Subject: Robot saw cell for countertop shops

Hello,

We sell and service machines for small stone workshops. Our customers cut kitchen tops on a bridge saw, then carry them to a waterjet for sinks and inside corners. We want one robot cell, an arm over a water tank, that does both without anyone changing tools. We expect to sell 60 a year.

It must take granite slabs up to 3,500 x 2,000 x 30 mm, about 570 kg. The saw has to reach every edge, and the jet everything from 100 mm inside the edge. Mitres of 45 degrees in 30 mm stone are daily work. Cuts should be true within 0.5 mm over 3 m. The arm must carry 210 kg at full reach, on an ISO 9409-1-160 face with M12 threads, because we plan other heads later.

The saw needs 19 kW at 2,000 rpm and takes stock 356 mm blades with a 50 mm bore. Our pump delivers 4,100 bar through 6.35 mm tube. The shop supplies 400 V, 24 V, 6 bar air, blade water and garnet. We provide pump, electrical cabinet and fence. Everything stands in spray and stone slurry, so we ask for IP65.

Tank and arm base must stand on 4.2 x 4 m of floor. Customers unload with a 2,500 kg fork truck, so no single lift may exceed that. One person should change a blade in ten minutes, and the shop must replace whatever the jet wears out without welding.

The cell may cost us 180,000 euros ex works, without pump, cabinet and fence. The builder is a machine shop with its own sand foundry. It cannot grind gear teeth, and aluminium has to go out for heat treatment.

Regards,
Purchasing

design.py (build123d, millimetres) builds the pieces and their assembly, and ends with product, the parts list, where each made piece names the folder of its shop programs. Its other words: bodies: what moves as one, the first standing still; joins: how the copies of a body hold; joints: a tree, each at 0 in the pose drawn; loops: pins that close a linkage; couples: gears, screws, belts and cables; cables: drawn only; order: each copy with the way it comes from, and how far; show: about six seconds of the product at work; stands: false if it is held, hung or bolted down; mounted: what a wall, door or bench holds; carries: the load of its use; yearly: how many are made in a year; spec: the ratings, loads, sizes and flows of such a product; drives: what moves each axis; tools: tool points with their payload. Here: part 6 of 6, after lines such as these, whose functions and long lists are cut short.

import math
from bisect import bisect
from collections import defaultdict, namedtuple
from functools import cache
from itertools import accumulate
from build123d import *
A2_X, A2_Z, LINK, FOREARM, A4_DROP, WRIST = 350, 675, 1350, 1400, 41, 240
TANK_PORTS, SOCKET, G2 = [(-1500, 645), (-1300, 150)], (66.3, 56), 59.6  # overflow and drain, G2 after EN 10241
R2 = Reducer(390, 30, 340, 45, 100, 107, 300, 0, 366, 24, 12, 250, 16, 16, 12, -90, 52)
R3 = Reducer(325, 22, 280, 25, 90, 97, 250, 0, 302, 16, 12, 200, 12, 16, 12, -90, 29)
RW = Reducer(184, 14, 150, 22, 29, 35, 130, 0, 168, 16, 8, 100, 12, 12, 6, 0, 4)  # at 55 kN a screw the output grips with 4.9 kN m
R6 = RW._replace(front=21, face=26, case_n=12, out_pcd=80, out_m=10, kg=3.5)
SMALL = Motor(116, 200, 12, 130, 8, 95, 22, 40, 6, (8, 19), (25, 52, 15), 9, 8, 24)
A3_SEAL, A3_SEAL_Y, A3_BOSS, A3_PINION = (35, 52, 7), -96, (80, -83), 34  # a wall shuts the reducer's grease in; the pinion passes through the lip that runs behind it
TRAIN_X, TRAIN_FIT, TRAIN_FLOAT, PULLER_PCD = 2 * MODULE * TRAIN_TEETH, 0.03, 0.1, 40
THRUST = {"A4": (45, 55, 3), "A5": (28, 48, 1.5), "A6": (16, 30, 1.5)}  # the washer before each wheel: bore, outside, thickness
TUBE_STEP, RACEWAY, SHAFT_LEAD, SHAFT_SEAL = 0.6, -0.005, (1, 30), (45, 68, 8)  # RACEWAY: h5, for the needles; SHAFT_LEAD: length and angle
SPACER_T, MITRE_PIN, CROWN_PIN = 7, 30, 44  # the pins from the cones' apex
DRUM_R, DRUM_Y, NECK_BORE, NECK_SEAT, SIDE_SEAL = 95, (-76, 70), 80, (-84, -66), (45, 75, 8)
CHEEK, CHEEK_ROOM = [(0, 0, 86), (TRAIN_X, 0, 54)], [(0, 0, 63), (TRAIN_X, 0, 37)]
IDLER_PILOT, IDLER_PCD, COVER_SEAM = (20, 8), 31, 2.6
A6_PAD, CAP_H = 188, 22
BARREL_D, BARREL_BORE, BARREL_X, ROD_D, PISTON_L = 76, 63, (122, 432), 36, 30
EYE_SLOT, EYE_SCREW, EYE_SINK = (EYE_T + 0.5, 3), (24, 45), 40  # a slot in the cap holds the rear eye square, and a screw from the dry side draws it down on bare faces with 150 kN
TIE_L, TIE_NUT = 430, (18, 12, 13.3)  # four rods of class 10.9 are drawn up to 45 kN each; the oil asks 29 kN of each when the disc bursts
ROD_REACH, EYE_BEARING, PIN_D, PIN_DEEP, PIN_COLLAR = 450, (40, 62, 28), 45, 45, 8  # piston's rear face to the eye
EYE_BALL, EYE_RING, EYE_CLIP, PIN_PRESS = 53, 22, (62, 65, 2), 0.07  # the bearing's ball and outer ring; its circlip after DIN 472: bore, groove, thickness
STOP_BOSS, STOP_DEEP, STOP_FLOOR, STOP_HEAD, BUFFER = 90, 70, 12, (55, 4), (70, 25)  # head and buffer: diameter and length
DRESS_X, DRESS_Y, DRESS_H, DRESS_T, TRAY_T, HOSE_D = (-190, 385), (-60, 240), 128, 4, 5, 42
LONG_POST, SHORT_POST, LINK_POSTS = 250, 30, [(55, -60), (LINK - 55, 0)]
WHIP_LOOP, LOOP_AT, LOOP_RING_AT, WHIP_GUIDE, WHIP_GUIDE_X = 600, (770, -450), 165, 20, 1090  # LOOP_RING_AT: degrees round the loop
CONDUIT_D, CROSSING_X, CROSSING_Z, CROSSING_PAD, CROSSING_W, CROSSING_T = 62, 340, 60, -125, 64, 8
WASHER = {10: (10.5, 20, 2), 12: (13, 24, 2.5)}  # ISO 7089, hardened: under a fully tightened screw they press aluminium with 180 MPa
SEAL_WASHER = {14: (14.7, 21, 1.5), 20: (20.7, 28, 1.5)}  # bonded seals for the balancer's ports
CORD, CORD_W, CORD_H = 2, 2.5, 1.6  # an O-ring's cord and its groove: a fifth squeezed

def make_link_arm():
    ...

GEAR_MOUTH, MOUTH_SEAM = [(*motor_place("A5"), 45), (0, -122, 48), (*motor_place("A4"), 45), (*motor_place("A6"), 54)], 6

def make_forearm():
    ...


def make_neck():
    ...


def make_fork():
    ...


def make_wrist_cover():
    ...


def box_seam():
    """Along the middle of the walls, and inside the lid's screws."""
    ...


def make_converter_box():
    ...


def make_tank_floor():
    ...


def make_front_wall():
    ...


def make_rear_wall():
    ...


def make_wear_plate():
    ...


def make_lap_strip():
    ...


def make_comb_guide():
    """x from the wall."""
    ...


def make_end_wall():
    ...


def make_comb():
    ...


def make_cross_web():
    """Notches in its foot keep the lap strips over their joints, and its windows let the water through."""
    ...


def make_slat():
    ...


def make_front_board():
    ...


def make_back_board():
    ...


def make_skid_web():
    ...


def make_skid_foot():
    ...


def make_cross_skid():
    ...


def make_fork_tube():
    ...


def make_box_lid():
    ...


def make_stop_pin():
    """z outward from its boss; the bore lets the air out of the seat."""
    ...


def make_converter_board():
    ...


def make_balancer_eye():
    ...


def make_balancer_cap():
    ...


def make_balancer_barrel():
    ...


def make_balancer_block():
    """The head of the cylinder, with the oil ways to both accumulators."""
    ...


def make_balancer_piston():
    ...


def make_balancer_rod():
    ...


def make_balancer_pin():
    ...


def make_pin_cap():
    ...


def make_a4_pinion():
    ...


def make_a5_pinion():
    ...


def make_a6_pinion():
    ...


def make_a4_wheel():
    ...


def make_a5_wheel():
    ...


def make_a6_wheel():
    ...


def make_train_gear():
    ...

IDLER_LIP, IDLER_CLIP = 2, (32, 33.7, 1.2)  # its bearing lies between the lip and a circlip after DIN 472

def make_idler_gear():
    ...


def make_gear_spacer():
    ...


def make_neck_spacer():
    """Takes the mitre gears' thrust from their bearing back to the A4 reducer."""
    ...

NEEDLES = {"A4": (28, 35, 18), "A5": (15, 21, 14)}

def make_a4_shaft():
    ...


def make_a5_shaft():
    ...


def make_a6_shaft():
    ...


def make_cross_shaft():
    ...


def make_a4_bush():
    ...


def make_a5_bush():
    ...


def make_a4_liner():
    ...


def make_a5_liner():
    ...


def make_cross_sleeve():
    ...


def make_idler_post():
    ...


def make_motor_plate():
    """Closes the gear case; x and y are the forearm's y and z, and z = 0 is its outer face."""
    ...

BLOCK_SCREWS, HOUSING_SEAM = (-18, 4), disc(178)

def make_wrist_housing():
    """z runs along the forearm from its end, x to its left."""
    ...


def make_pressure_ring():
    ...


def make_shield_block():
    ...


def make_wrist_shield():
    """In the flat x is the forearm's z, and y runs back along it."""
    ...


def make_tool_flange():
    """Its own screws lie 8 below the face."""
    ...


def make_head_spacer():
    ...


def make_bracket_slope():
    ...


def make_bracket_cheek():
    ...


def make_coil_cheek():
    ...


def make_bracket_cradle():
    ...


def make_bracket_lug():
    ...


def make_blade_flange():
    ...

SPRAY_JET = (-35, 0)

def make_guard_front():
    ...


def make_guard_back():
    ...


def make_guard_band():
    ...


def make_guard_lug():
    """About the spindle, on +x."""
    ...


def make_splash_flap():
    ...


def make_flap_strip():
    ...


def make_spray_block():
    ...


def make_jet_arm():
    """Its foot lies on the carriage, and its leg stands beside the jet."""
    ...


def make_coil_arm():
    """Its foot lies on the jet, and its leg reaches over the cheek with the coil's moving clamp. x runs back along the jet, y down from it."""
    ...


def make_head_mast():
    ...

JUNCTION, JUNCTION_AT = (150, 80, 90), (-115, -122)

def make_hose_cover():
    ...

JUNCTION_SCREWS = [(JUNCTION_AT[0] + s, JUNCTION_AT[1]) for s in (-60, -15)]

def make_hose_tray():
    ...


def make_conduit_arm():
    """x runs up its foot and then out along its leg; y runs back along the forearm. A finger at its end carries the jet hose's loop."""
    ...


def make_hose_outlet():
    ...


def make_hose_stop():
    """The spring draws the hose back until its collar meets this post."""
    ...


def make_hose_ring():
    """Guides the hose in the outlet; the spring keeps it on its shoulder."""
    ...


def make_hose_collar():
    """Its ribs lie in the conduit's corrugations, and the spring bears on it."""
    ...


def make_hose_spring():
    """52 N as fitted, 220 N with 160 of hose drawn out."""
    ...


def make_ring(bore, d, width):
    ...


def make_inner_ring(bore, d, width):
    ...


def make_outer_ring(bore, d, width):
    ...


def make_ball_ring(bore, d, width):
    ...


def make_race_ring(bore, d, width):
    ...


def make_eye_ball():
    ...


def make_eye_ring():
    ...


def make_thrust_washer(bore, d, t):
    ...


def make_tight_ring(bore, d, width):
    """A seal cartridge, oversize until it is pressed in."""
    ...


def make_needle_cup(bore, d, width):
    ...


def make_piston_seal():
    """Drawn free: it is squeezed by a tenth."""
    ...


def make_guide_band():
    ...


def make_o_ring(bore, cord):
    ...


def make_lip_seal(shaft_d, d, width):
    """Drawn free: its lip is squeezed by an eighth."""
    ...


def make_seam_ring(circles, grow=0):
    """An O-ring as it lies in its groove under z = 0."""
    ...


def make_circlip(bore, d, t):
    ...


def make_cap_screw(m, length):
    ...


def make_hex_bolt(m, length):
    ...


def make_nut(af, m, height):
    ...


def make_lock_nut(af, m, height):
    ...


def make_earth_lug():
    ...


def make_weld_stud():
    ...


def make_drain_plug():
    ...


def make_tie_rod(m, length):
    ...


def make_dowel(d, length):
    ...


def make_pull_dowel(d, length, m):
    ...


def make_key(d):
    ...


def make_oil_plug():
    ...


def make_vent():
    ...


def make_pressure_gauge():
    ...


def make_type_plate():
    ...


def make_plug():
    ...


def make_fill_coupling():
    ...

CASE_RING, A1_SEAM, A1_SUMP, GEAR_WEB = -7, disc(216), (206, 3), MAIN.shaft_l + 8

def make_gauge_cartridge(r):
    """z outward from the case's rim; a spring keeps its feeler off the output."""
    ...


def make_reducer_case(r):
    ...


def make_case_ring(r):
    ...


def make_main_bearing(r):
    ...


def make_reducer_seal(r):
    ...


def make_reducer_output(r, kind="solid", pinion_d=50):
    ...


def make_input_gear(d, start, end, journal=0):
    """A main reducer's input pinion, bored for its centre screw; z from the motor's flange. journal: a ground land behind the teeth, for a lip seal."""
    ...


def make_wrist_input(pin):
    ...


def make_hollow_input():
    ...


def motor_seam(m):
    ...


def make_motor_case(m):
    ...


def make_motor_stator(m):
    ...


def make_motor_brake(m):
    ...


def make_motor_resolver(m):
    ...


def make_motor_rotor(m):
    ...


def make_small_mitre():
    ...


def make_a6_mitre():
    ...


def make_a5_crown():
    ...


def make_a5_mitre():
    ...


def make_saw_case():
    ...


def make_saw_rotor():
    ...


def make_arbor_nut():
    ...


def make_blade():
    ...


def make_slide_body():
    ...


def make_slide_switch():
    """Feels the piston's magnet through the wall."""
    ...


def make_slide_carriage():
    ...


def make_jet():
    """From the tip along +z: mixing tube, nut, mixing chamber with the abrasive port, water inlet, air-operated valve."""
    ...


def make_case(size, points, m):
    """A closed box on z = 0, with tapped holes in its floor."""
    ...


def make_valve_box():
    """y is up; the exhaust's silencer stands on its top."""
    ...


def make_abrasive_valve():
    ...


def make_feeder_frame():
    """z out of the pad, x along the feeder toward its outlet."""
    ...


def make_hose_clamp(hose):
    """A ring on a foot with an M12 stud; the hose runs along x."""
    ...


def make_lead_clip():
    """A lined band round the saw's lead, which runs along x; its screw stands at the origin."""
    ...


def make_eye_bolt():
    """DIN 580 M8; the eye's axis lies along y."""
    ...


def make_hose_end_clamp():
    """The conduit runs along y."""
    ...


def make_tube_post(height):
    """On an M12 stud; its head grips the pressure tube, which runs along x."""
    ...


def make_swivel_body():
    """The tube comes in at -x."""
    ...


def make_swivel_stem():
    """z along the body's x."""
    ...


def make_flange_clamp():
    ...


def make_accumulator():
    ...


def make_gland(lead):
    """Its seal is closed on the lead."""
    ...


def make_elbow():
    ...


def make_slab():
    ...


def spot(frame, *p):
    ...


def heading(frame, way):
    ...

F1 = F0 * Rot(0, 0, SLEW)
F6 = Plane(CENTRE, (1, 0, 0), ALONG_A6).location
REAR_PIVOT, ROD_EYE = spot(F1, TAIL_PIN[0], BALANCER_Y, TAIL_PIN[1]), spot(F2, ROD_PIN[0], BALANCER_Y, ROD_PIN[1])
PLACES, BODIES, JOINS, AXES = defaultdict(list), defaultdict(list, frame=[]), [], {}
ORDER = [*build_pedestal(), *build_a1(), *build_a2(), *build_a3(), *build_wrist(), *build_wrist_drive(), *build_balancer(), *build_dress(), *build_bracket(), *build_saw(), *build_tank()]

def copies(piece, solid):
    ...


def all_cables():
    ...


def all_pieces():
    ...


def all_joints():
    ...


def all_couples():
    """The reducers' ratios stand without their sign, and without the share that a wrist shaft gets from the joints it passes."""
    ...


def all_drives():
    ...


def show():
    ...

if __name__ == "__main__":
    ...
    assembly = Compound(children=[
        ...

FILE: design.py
        *copies("A1 input gear", make_input_gear(40, 68, 85)),  # A1 input gear
        *copies("Converter box", make_converter_box()),  # Converter box
        *copies("Box O-ring", make_seam_ring(box_seam())),  # Box O-ring
        *copies("Oil plug", make_oil_plug()),  # Oil plug
        *copies("Type plate", make_type_plate()),  # Type plate
        *copies("A2 reducer case", make_reducer_case(R2)),  # A2 reducer case
        *copies("A2 reducer output", make_reducer_output(R2)),  # A2 reducer output
        *copies("A2 reducer bearing", make_main_bearing(R2)),  # A2 reducer bearing
        *copies("A2 reducer seal", make_reducer_seal(R2)),  # A2 reducer seal
        *copies("A2 reducer O-ring", make_case_ring(R2)),  # A2 reducer O-ring
        *copies("A2 gauge cartridge", make_gauge_cartridge(R2)),  # A2 gauge cartridge
        *copies("A2 input gear", make_input_gear(50, GEAR_WEB, 95)),  # A2 input gear
        *copies("Stop pin", make_stop_pin()),  # Stop pin
        *copies("Stop buffer", make_ring(PIN_D, *BUFFER)),  # Stop buffer
        *copies("Link arm", make_link_arm()),  # Link arm
        *copies("Converter board", make_converter_board()),  # Converter board
        *copies("Gland 7", make_gland(7)),  # Gland 7
        *copies("Gland 12", make_gland(12)),  # Gland 12
        *copies("Box lid", make_box_lid()),  # Box lid
        *copies("Forearm", make_forearm()),  # Forearm
        *copies("A3 reducer case", make_reducer_case(R3)),  # A3 reducer case
        *copies("A3 reducer output", make_reducer_output(R3, pinion_d=A3_PINION)),  # A3 reducer output
        *copies("A3 reducer bearing", make_main_bearing(R3)),  # A3 reducer bearing
        *copies("A3 reducer seal", make_reducer_seal(R3)),  # A3 reducer seal
        *copies("A3 reducer O-ring", make_case_ring(R3)),  # A3 reducer O-ring
        *copies("A3 gauge cartridge", make_gauge_cartridge(R3)),  # A3 gauge cartridge
        *copies("A3 input gear", make_input_gear(A3_PINION, 210, 245, A3_SEAL[0])),  # A3 input gear
        *copies("A3 input seal", make_lip_seal(*A3_SEAL)),  # A3 input seal
        *copies("Wrist housing", make_wrist_housing()),  # Wrist housing
        *copies("Housing O-ring", make_seam_ring(HOUSING_SEAM)),  # Housing O-ring
        *copies("Neck", make_neck()),  # Neck
        *copies("Neck spacer", make_neck_spacer()),  # Neck spacer
        *copies("Neck seal", make_lip_seal(*SIDE_SEAL)),  # Neck seal
        *copies("Fork", make_fork()),  # Fork
        *copies("Pressure ring", make_pressure_ring()),  # Pressure ring
        *copies("A5 mitre gear", make_a5_mitre()),  # A5 mitre gear
        *copies("A6 mitre gear", make_a6_mitre()),  # A6 mitre gear
        *copies("Bearing 6208 inner", make_ball_ring(40, 80, 18)),  # Bearing 6208 inner
        *copies("Bearing 6208 outer", make_race_ring(40, 80, 18)),  # Bearing 6208 outer
        *copies("Bearing 6804 inner", make_ball_ring(20, 32, 7)),  # Bearing 6804 inner
        *copies("Bearing 6804 outer", make_race_ring(20, 32, 7)),  # Bearing 6804 outer
        *copies("Bearing 6009 inner", make_ball_ring(45, 75, 16)),  # Bearing 6009 inner
        *copies("Bearing 6009 outer", make_race_ring(45, 75, 16)),  # Bearing 6009 outer
        *copies("A4 reducer case", make_reducer_case(RW)),  # A4 reducer case
        *copies("A4 reducer output", make_reducer_output(RW, "through")),  # A4 reducer output
        *copies("A4 reducer bearing", make_main_bearing(RW)),  # A4 reducer bearing
        *copies("A4 reducer seal", make_reducer_seal(RW)),  # A4 reducer seal
        *copies("A4 reducer O-ring", make_case_ring(RW)),  # A4 reducer O-ring
        *copies("A4 gauge cartridge", make_gauge_cartridge(RW)),  # A4 gauge cartridge
        *copies("A4 reducer input", make_hollow_input()),  # A4 reducer input
        *copies("A5 reducer case", make_reducer_case(RW)),  # A5 reducer case
        *copies("A5 reducer output", make_reducer_output(RW, "wrist")),  # A5 reducer output
        *copies("A5 reducer bearing", make_main_bearing(RW)),  # A5 reducer bearing
        *copies("A5 reducer seal", make_reducer_seal(RW)),  # A5 reducer seal
        *copies("A5 reducer O-ring", make_case_ring(RW)),  # A5 reducer O-ring
        *copies("A5 gauge cartridge", make_gauge_cartridge(RW)),  # A5 gauge cartridge
        *copies("A5 reducer input", make_wrist_input(CROWN_PIN - DRUM_Y[1])),  # A5 reducer input
        *copies("A5 crown gear", make_a5_crown()),  # A5 crown gear
        *copies("A6 reducer case", make_reducer_case(R6)),  # A6 reducer case
        *copies("A6 reducer output", make_reducer_output(R6, "wrist")),  # A6 reducer output
        *copies("A6 reducer bearing", make_main_bearing(R6)),  # A6 reducer bearing
        *copies("A6 reducer seal", make_reducer_seal(R6)),  # A6 reducer seal
        *copies("A6 reducer O-ring", make_case_ring(R6)),  # A6 reducer O-ring
        *copies("A6 gauge cartridge", make_gauge_cartridge(R6)),  # A6 gauge cartridge
        *copies("A6 reducer input", make_wrist_input(TRAIN_X + MITRE_PIN - A6_PAD)),  # A6 reducer input
        *copies("Small mitre gear", make_small_mitre()),  # Small mitre gear
        *copies("Idler post", make_idler_post()),  # Idler post
        *copies("Idler gear", make_idler_gear()),  # Idler gear
        *copies("Circlip 32", make_circlip(*IDLER_CLIP)),  # Circlip 32
        *copies("Bearing 6002 inner", make_inner_ring(15, 32, 9)),  # Bearing 6002 inner
        *copies("Bearing 6002 outer", make_outer_ring(15, 32, 9)),  # Bearing 6002 outer
        *copies("Cross sleeve", make_cross_sleeve()),  # Cross sleeve
        *copies("Cross shaft", make_cross_shaft()),  # Cross shaft
        *copies("Train gear", make_train_gear()),  # Train gear
        *copies("Gear spacer", make_gear_spacer()),  # Gear spacer
        *copies("Key 5x5x12", make_key(15)),  # Key 5x5x12
        *copies("Tool flange", make_tool_flange()),  # Tool flange
        *copies("Wrist cover", make_wrist_cover()),  # Wrist cover
        *copies("Cover O-ring", make_seam_ring(CHEEK_ROOM, COVER_SEAM)),  # Cover O-ring
        *copies("A4 shaft", make_a4_shaft()),  # A4 shaft
        *copies("A4 liner", make_a4_liner()),  # A4 liner
        *copies("A4 bush", make_a4_bush()),  # A4 bush
        *copies("A4 bush O-ring", make_o_ring(30.5, CORD)),  # A4 bush O-ring
        *copies("Shaft seal", make_lip_seal(*SHAFT_SEAL)),  # Shaft seal
        *copies("A4 needle bearing", make_needle_cup(*NEEDLES["A4"])),  # A4 needle bearing
        *copies("Key 8x5x12", make_key(45)),  # Key 8x5x12
        *copies("A4 wheel", make_a4_wheel()),  # A4 wheel
        *copies("A4 thrust washer", make_thrust_washer(*THRUST["A4"])),  # A4 thrust washer
        *copies("A5 shaft", make_a5_shaft()),  # A5 shaft
        *copies("A5 liner", make_a5_liner()),  # A5 liner
        *copies("A5 bush", make_a5_bush()),  # A5 bush
        *copies("A5 bush O-ring", make_o_ring(16.5, CORD)),  # A5 bush O-ring
        *copies("A5 needle bearing", make_needle_cup(*NEEDLES["A5"])),  # A5 needle bearing
        *copies("Key 5x4x12", make_key(28)),  # Key 5x4x12
        *copies("A5 wheel", make_a5_wheel()),  # A5 wheel
        *copies("A5 thrust washer", make_thrust_washer(*THRUST["A5"])),  # A5 thrust washer
        *copies("A6 shaft", make_a6_shaft()),  # A6 shaft
        *copies("A6 wheel", make_a6_wheel()),  # A6 wheel
        *copies("A6 thrust washer", make_thrust_washer(*THRUST["A6"])),  # A6 thrust washer
        *copies("Motor plate", make_motor_plate()),  # Motor plate
        *copies("Plate O-ring", make_seam_ring(GEAR_MOUTH, MOUTH_SEAM)),  # Plate O-ring
        *copies("Wrist motor case", make_motor_case(SMALL)),  # Wrist motor case
        *copies("Wrist motor rotor", make_motor_rotor(SMALL)),  # Wrist motor rotor
        *copies("Wrist motor stator", make_motor_stator(SMALL)),  # Wrist motor stator
        *copies("Wrist motor brake", make_motor_brake(SMALL)),  # Wrist motor brake
        *copies("Wrist motor resolver", make_motor_resolver(SMALL)),  # Wrist motor resolver
        *copies("Wrist motor bearing", make_ring(*SMALL.bearing)),  # Wrist motor bearing
        *copies("Wrist motor O-ring", make_seam_ring(motor_seam(SMALL))),  # Wrist motor O-ring
        *copies("A4 pinion", make_a4_pinion()),  # A4 pinion
        *copies("A5 pinion", make_a5_pinion()),  # A5 pinion
        *copies("A6 pinion", make_a6_pinion()),  # A6 pinion
        *copies("Balancer block", make_balancer_block()),  # Balancer block
        *copies("Balancer rod", make_balancer_rod()),  # Balancer rod
        *copies("Balancer piston", make_balancer_piston()),  # Balancer piston
        *copies("Balancer eye", make_balancer_eye()),  # Balancer eye
        *copies("Rod seal", make_tight_ring(ROD_D, 50, 16)),  # Rod seal
        *copies("Piston seal", make_piston_seal()),  # Piston seal
        *copies("Guide band", make_guide_band()),  # Guide band
        *copies("Rod O-ring", make_o_ring(32, CORD)),  # Rod O-ring
        *copies("Balancer barrel", make_balancer_barrel()),  # Balancer barrel
        *copies("Barrel seal", make_o_ring(72, 2)),  # Barrel seal
        *copies("Balancer cap", make_balancer_cap()),  # Balancer cap
        *copies("Tie rod", make_tie_rod(12, TIE_L)),  # Tie rod
        *copies("Tie nut", make_lock_nut(*TIE_NUT)),  # Tie nut
        *copies("Seal washer M14", make_ring(*SEAL_WASHER[14])),  # Seal washer M14
        *copies("Seal washer M20", make_ring(*SEAL_WASHER[20])),  # Seal washer M20
        *copies("Accumulator", make_accumulator()),  # Accumulator
        *copies("Rupture plug", make_plug()),  # Rupture plug
        *copies("Fill coupling", make_fill_coupling()),  # Fill coupling
        *copies("Pressure gauge", make_pressure_gauge()),  # Pressure gauge
        *copies("Vent", make_vent()),  # Vent
        *copies("Bearing GE40 inner", make_eye_ball()),  # Bearing GE40 inner
        *copies("Bearing GE40 outer", make_eye_ring()),  # Bearing GE40 outer
        *copies("Circlip 62", make_circlip(*EYE_CLIP)),  # Circlip 62
        *copies("Balancer pin", make_balancer_pin()),  # Balancer pin
        *copies("Pin cap", make_pin_cap()),  # Pin cap
        *copies("Hose outlet", make_hose_outlet()),  # Hose outlet
        *copies("Hose ring", make_hose_ring()),  # Hose ring
        *copies("Hose collar", make_hose_collar()),  # Hose collar
        *copies("Hose spring", make_hose_spring()),  # Hose spring
        *copies("Hose stop", make_hose_stop()),  # Hose stop
        *copies("Hose tray", make_hose_tray()),  # Hose tray
        *copies("Junction box", make_case(JUNCTION, [(x - JUNCTION_AT[0], 0) for x, _ in JUNCTION_SCREWS], 6)),  # Junction box
        *copies("Hose clamp 62", make_hose_clamp(CONDUIT_D)),  # Hose clamp 62
        *copies("Conduit arm", make_conduit_arm()),  # Conduit arm
        *copies("Hose guide", make_hose_clamp(WHIP_GUIDE)),  # Hose guide
        *copies("Eye bolt", make_eye_bolt()),  # Eye bolt
        *copies("Lead clip", make_lead_clip()),  # Lead clip
        *copies("Hose clamp 42", make_hose_clamp(HOSE_D)),  # Hose clamp 42
        *copies("Hose end clamp", make_hose_end_clamp()),  # Hose end clamp
        *copies("Tube post 250", make_tube_post(LONG_POST)),  # Tube post 250
        *copies("Tube post 30", make_tube_post(SHORT_POST)),  # Tube post 30
        *copies("Swivel body", make_swivel_body()),  # Swivel body
        *copies("Swivel stem", make_swivel_stem()),  # Swivel stem
        *copies("Hose cover", make_hose_cover()),  # Hose cover
        *copies("Feeder frame", make_feeder_frame()),  # Feeder frame
        *copies("Feeder glass", make_ring(54, 62, 110)),  # Feeder glass
        *copies("Shield block", make_shield_block()),  # Shield block
        *copies("Wrist shield", make_wrist_shield()),  # Wrist shield
        *copies("Head spacer", make_head_spacer()),  # Head spacer
        *copies("Bracket cradle", make_bracket_cradle()),  # Bracket cradle
        *copies("Bracket slope", make_bracket_slope()),  # Bracket slope
        *copies("Bracket lug", make_bracket_lug()),  # Bracket lug
        *copies("Bracket cheek", make_bracket_cheek()),  # Bracket cheek
        *copies("Coil cheek", make_coil_cheek()),  # Coil cheek
        *copies("Flange clamp", make_flange_clamp()),  # Flange clamp
        *copies("Slide body", make_slide_body()),  # Slide body
        *copies("Slide carriage", make_slide_carriage()),  # Slide carriage
        *copies("Jet arm", make_jet_arm()),  # Jet arm
        *copies("Coil arm", make_coil_arm()),  # Coil arm
        *copies("Slide switch", make_slide_switch()),  # Slide switch
        *copies("Jet", make_jet()),  # Jet
        *copies("Head mast", make_head_mast()),  # Head mast
        *copies("Valve box", make_valve_box()),  # Valve box
        *copies("Abrasive valve", make_abrasive_valve()),  # Abrasive valve
        *copies("Saw motor case", make_saw_case()),  # Saw motor case
        *copies("Saw motor rotor", make_saw_rotor()),  # Saw motor rotor
        *copies("Saw motor stator", make_ring(96, 156, 300)),  # Saw motor stator
        *copies("Saw front bearing", make_ring(55, 100, 21)),  # Saw front bearing
        *copies("Saw rear bearing", make_ring(50, 90, 20)),  # Saw rear bearing
        *copies("Blade flange", make_blade_flange()),  # Blade flange
        *copies("Guard front", make_guard_front()),  # Guard front
        *copies("Guard back", make_guard_back()),  # Guard back
        *copies("Guard band", make_guard_band()),  # Guard band
        *copies("Guard lug", make_guard_lug()),  # Guard lug
        *copies("Spray block", make_spray_block()),  # Spray block
        *copies("Hose elbow", make_elbow()),  # Hose elbow
        *copies("Splash flap", make_splash_flap()),  # Splash flap
        *copies("Flap strip", make_flap_strip()),  # Flap strip
        *copies("Blade", make_blade()),  # Blade
        *copies("Arbor nut", make_arbor_nut()),  # Arbor nut
        *copies("Skid web", make_skid_web()),  # Skid web
        *copies("Skid foot", make_skid_foot()),  # Skid foot
        *copies("Cross skid", make_cross_skid()),  # Cross skid
        *copies("Fork tube", make_fork_tube()),  # Fork tube
        *copies("Tank floor", make_tank_floor()),  # Tank floor
        *copies("Front wall", make_front_wall()),  # Front wall
        *copies("Rear wall", make_rear_wall()),  # Rear wall
        *copies("Wear plate", make_wear_plate()),  # Wear plate
        *copies("Lap strip", make_lap_strip()),  # Lap strip
        *copies("Cross web", make_cross_web()),  # Cross web
        *copies("Comb guide", make_comb_guide()),  # Comb guide
        *copies("Tank socket", make_ring(G2, *SOCKET)),  # Tank socket
        *copies("Drain plug", make_drain_plug()),  # Drain plug
        *copies("Earth stud", make_weld_stud()),  # Earth stud
        *copies("Earth lug", make_earth_lug()),  # Earth lug
        *copies("End wall", make_end_wall()),  # End wall
        *copies("Comb", make_comb()),  # Comb
        *copies("Slat", make_slat()),  # Slat
        *copies("Front board", make_front_board()),  # Front board
        *copies("Back board", make_back_board()),  # Back board
        *copies("Slab", make_slab()),  # Slab
        *copies("Dowel 20x40", make_dowel(20, 40)),  # Dowel 20x40
        *copies("Washer M6", make_ring(6.4, 12, 1.6)),  # Washer M6
        *copies("Screw M6x16", make_cap_screw(6, 16)),  # Screw M6x16
        *copies("Bolt M16x50", make_hex_bolt(16, 50)),  # Bolt M16x50
        *copies("Screw M16x60", make_cap_screw(16, 60)),  # Screw M16x60
        *copies("Screw M6x20", make_cap_screw(6, 20)),  # Screw M6x20
        *copies("Washer M24", make_ring(25, 44, 4)),  # Washer M24
        *copies("Bolt M24x50", make_hex_bolt(24, 50)),  # Bolt M24x50
        *copies("Screw M5x10", make_cap_screw(5, 10)),  # Screw M5x10
        *copies("Screw M12x35", make_cap_screw(12, 35)),  # Screw M12x35
        *copies("Screw M12x50", make_cap_screw(12, 50)),  # Screw M12x50
        *copies("Screw M8x20", make_cap_screw(8, 20)),  # Screw M8x20
        *copies("Screw M3x8", make_cap_screw(3, 8)),  # Screw M3x8
        *copies("Screw M6x12", make_cap_screw(6, 12)),  # Screw M6x12
        *copies("Screw M12x40", make_cap_screw(12, 40)),  # Screw M12x40
        *copies("Screw M8x30", make_cap_screw(8, 30)),  # Screw M8x30
        *copies("Screw M10x70", make_cap_screw(10, 70)),  # Screw M10x70
        *copies("Screw M8x25", make_cap_screw(8, 25)),  # Screw M8x25
        *copies("Pull dowel 16x32", make_pull_dowel(16, 32, 8)),  # Pull dowel 16x32
        *copies("Pull dowel 6x20", make_pull_dowel(6, 20, 4)),  # Pull dowel 6x20
        *copies("Dowel 12x24", make_dowel(12, 24)),  # Dowel 12x24
        *copies("Dowel 8x20", make_dowel(8, 20)),  # Dowel 8x20
        *copies("Dowel 6x16", make_dowel(6, 16)),  # Dowel 6x16
        *copies("Screw M8x35", make_cap_screw(8, 35)),  # Screw M8x35
        *copies("Screw M6x8", make_cap_screw(6, 8)),  # Screw M6x8
        *copies("Screw M5x12", make_cap_screw(5, 12)),  # Screw M5x12
        *copies("Screw M10x25", make_cap_screw(10, 25)),  # Screw M10x25
        *copies("Screw M16x50", make_cap_screw(16, 50)),  # Screw M16x50
        *copies("Screw M24x45", make_cap_screw(*EYE_SCREW)),  # Screw M24x45
        *copies("Nut M12", make_nut(18, 12, 10.8)),  # Nut M12
        *copies("Screw M12x30", make_cap_screw(12, 30)),  # Screw M12x30
        *copies("Screw M10x40", make_cap_screw(10, 40)),  # Screw M10x40
        *copies("Dowel 10x24", make_dowel(10, 24)),  # Dowel 10x24
        *copies("Screw M8x16", make_cap_screw(8, 16)),  # Screw M8x16
        *copies("Screw M12x45", make_cap_screw(12, 45)),  # Screw M12x45
        *copies("Screw M12x60", make_cap_screw(12, 60)),  # Screw M12x60
        *copies("Screw M12x80", make_cap_screw(12, 80)),  # Screw M12x80
        *copies("Screw M12x110", make_cap_screw(12, 110)),  # Screw M12x110
        *copies("Screw M5x30", make_cap_screw(5, 30)),  # Screw M5x30
        *copies("Screw M5x35", make_cap_screw(5, 35)),  # Screw M5x35
        *copies("Screw M5x20", make_cap_screw(5, 20)),  # Screw M5x20
        *copies("Lock nut M5", make_lock_nut(8, 5, 6.2)),  # Lock nut M5
        *copies("Washer M5", make_ring(5.3, 10, 1)),  # Washer M5
        *copies("Washer M10", make_ring(*WASHER[10])),  # Washer M10
        *copies("Washer M12", make_ring(*WASHER[12])),  # Washer M12
        *copies("Bolt M8x25", make_hex_bolt(8, 25)),  # Bolt M8x25
        *copies("Nut M8", make_nut(13, 8, 6.8)),  # Nut M8
        *copies("Seal washer M8", make_ring(8.7, 14, 1)),  # Seal washer M8
        *copies("Shaft washer M8", make_ring(9, 28, 3)),  # Shaft washer M8
        *copies("Shaft washer M6", make_ring(6.4, 18, 1.6)),  # Shaft washer M6
        *copies("Shaft washer M5", make_ring(5.5, 18, 2)),  # Shaft washer M5
        *copies("Dowel 4x20", make_dowel(4, 20)),  # Dowel 4x20
        *copies("Dowel 4x30", make_dowel(4, 30)),  # Dowel 4x30
        *copies("Dowel 10x16", make_dowel(10, 16)),  # Dowel 10x16
    ])

product = {
    "name": "Stone sawing cell with a six-axis arm",
    "yearly": 60,
    "pieces": all_pieces(),
    "bodies": dict(BODIES),
    "joins": JOINS,
    "joints": all_joints(),
    "loops": [{"between": ["rod", "link"], "at": list(ROD_EYE), "axis": list(heading(F1, "+Y"))}],
    "couples": all_couples(),
    "drives": all_drives(),
    "tools": [{"on": "Tool flange-1", "at": list(spot(F6, 0, 0, WRIST)), "payload_kg": 210}],
    "carries": [{"on": [name for name in BODIES["frame"] if "board-" in name], "newtons": 5700}],  # granite, 3500 x 2000 x 30
    # Electric rails, all from the cabinet, where each has its fuse or breaker, through the base's three plugs:
    #   servo power, 400 V: 20 A (56 A peak) to each of A1 to A3, 7 A (21 A peak) to each of A4 to A6; each lead runs from its own amplifier and carries the 24 V, 1.5 A brake pair
    #   logic, 24 V 2 A: the data lead to the converter board, which excites and reads the six resolvers
    #   saw, 400 V 38 A from its inverter, with the thermistor pair: one unbroken lead from the third plug to the motor's own terminal box
    #   valves, 24 V 1 A, from the stop relay: from the third plug to the valve island, its pressure switch and the feeder; the island holds air and 24 V only
    #   the island's five outputs: slide out, slide back, the slide brake's release, jet valve, garnet valve. Its two inputs: the slide's end switches, on the logic rail;
    #   the controller opens the jet only while the front switch is made, and starts the saw only while the rear one is
    #   earth: a core in each power lead for its motor and the link that carries it; wires of 16 mm2 from the stud on the base to the link arm and to the tank
    # Fluids pass no plug and no electric box. Blade water (25 l/min; its valve and flow switch stand with the pump), air (6 bar) and garnet (blown over from the bulk hopper)
    # enter by three couplings in the pedestal. Jet water (4100 bar) has a bulkhead and a line of its own, outside the conduits.
    # The link's conduit, NW 52, holds leads of 20, 18, 14, 12, 9, 8, 7 and 6 and is half full. The tool conduit, NW 36, leaves it before the junction box with saw lead 18, water 14, air 7 and valve lead 6.
    # The two-channel stop circuit is in the cabinet. It cuts the amplifiers and the brakes fall in; the inverter brakes the blade in 2 s and is then cut.
    # It cuts the valve rail and dumps the air, so the jet's and the garnet's valves spring shut and the slide's brake closes; it stops the pump, whose bleed valve empties the line.
    # Each wrist axis keeps its whole range; for the hoses' sake the controller holds A4 and A6 together within one turn of the pose as drawn.
    "cables": all_cables(),
    "order": ORDER,
    "show": show(),
    "stands": False,
    "mounted": ["Pedestal sole-1", "Skid web-1", "Skid web-2"],  # the pedestal is anchored; the tank stands by its weight
    # Mass: 1150 kg for the arm; head 145, hoses 25, pedestal 480, dry tank 1500 (without its loose wear plates) and slab 220 are estimates.
    "spec": {"grams": 3520000, "volts": 400, "ip": 65, "loads": [{"in": "Balancer barrel-1", "bar": 235}],
             "flows": [{"of": "water", "bar": 4, "in": list(spot(elbow, 27, 0, 15)), "out": list(spot(block, *SPRAY_JET, 2)), "bore": 5} for elbow, block in zip(PLACES["Hose elbow"], PLACES["Spray block"])]},
}
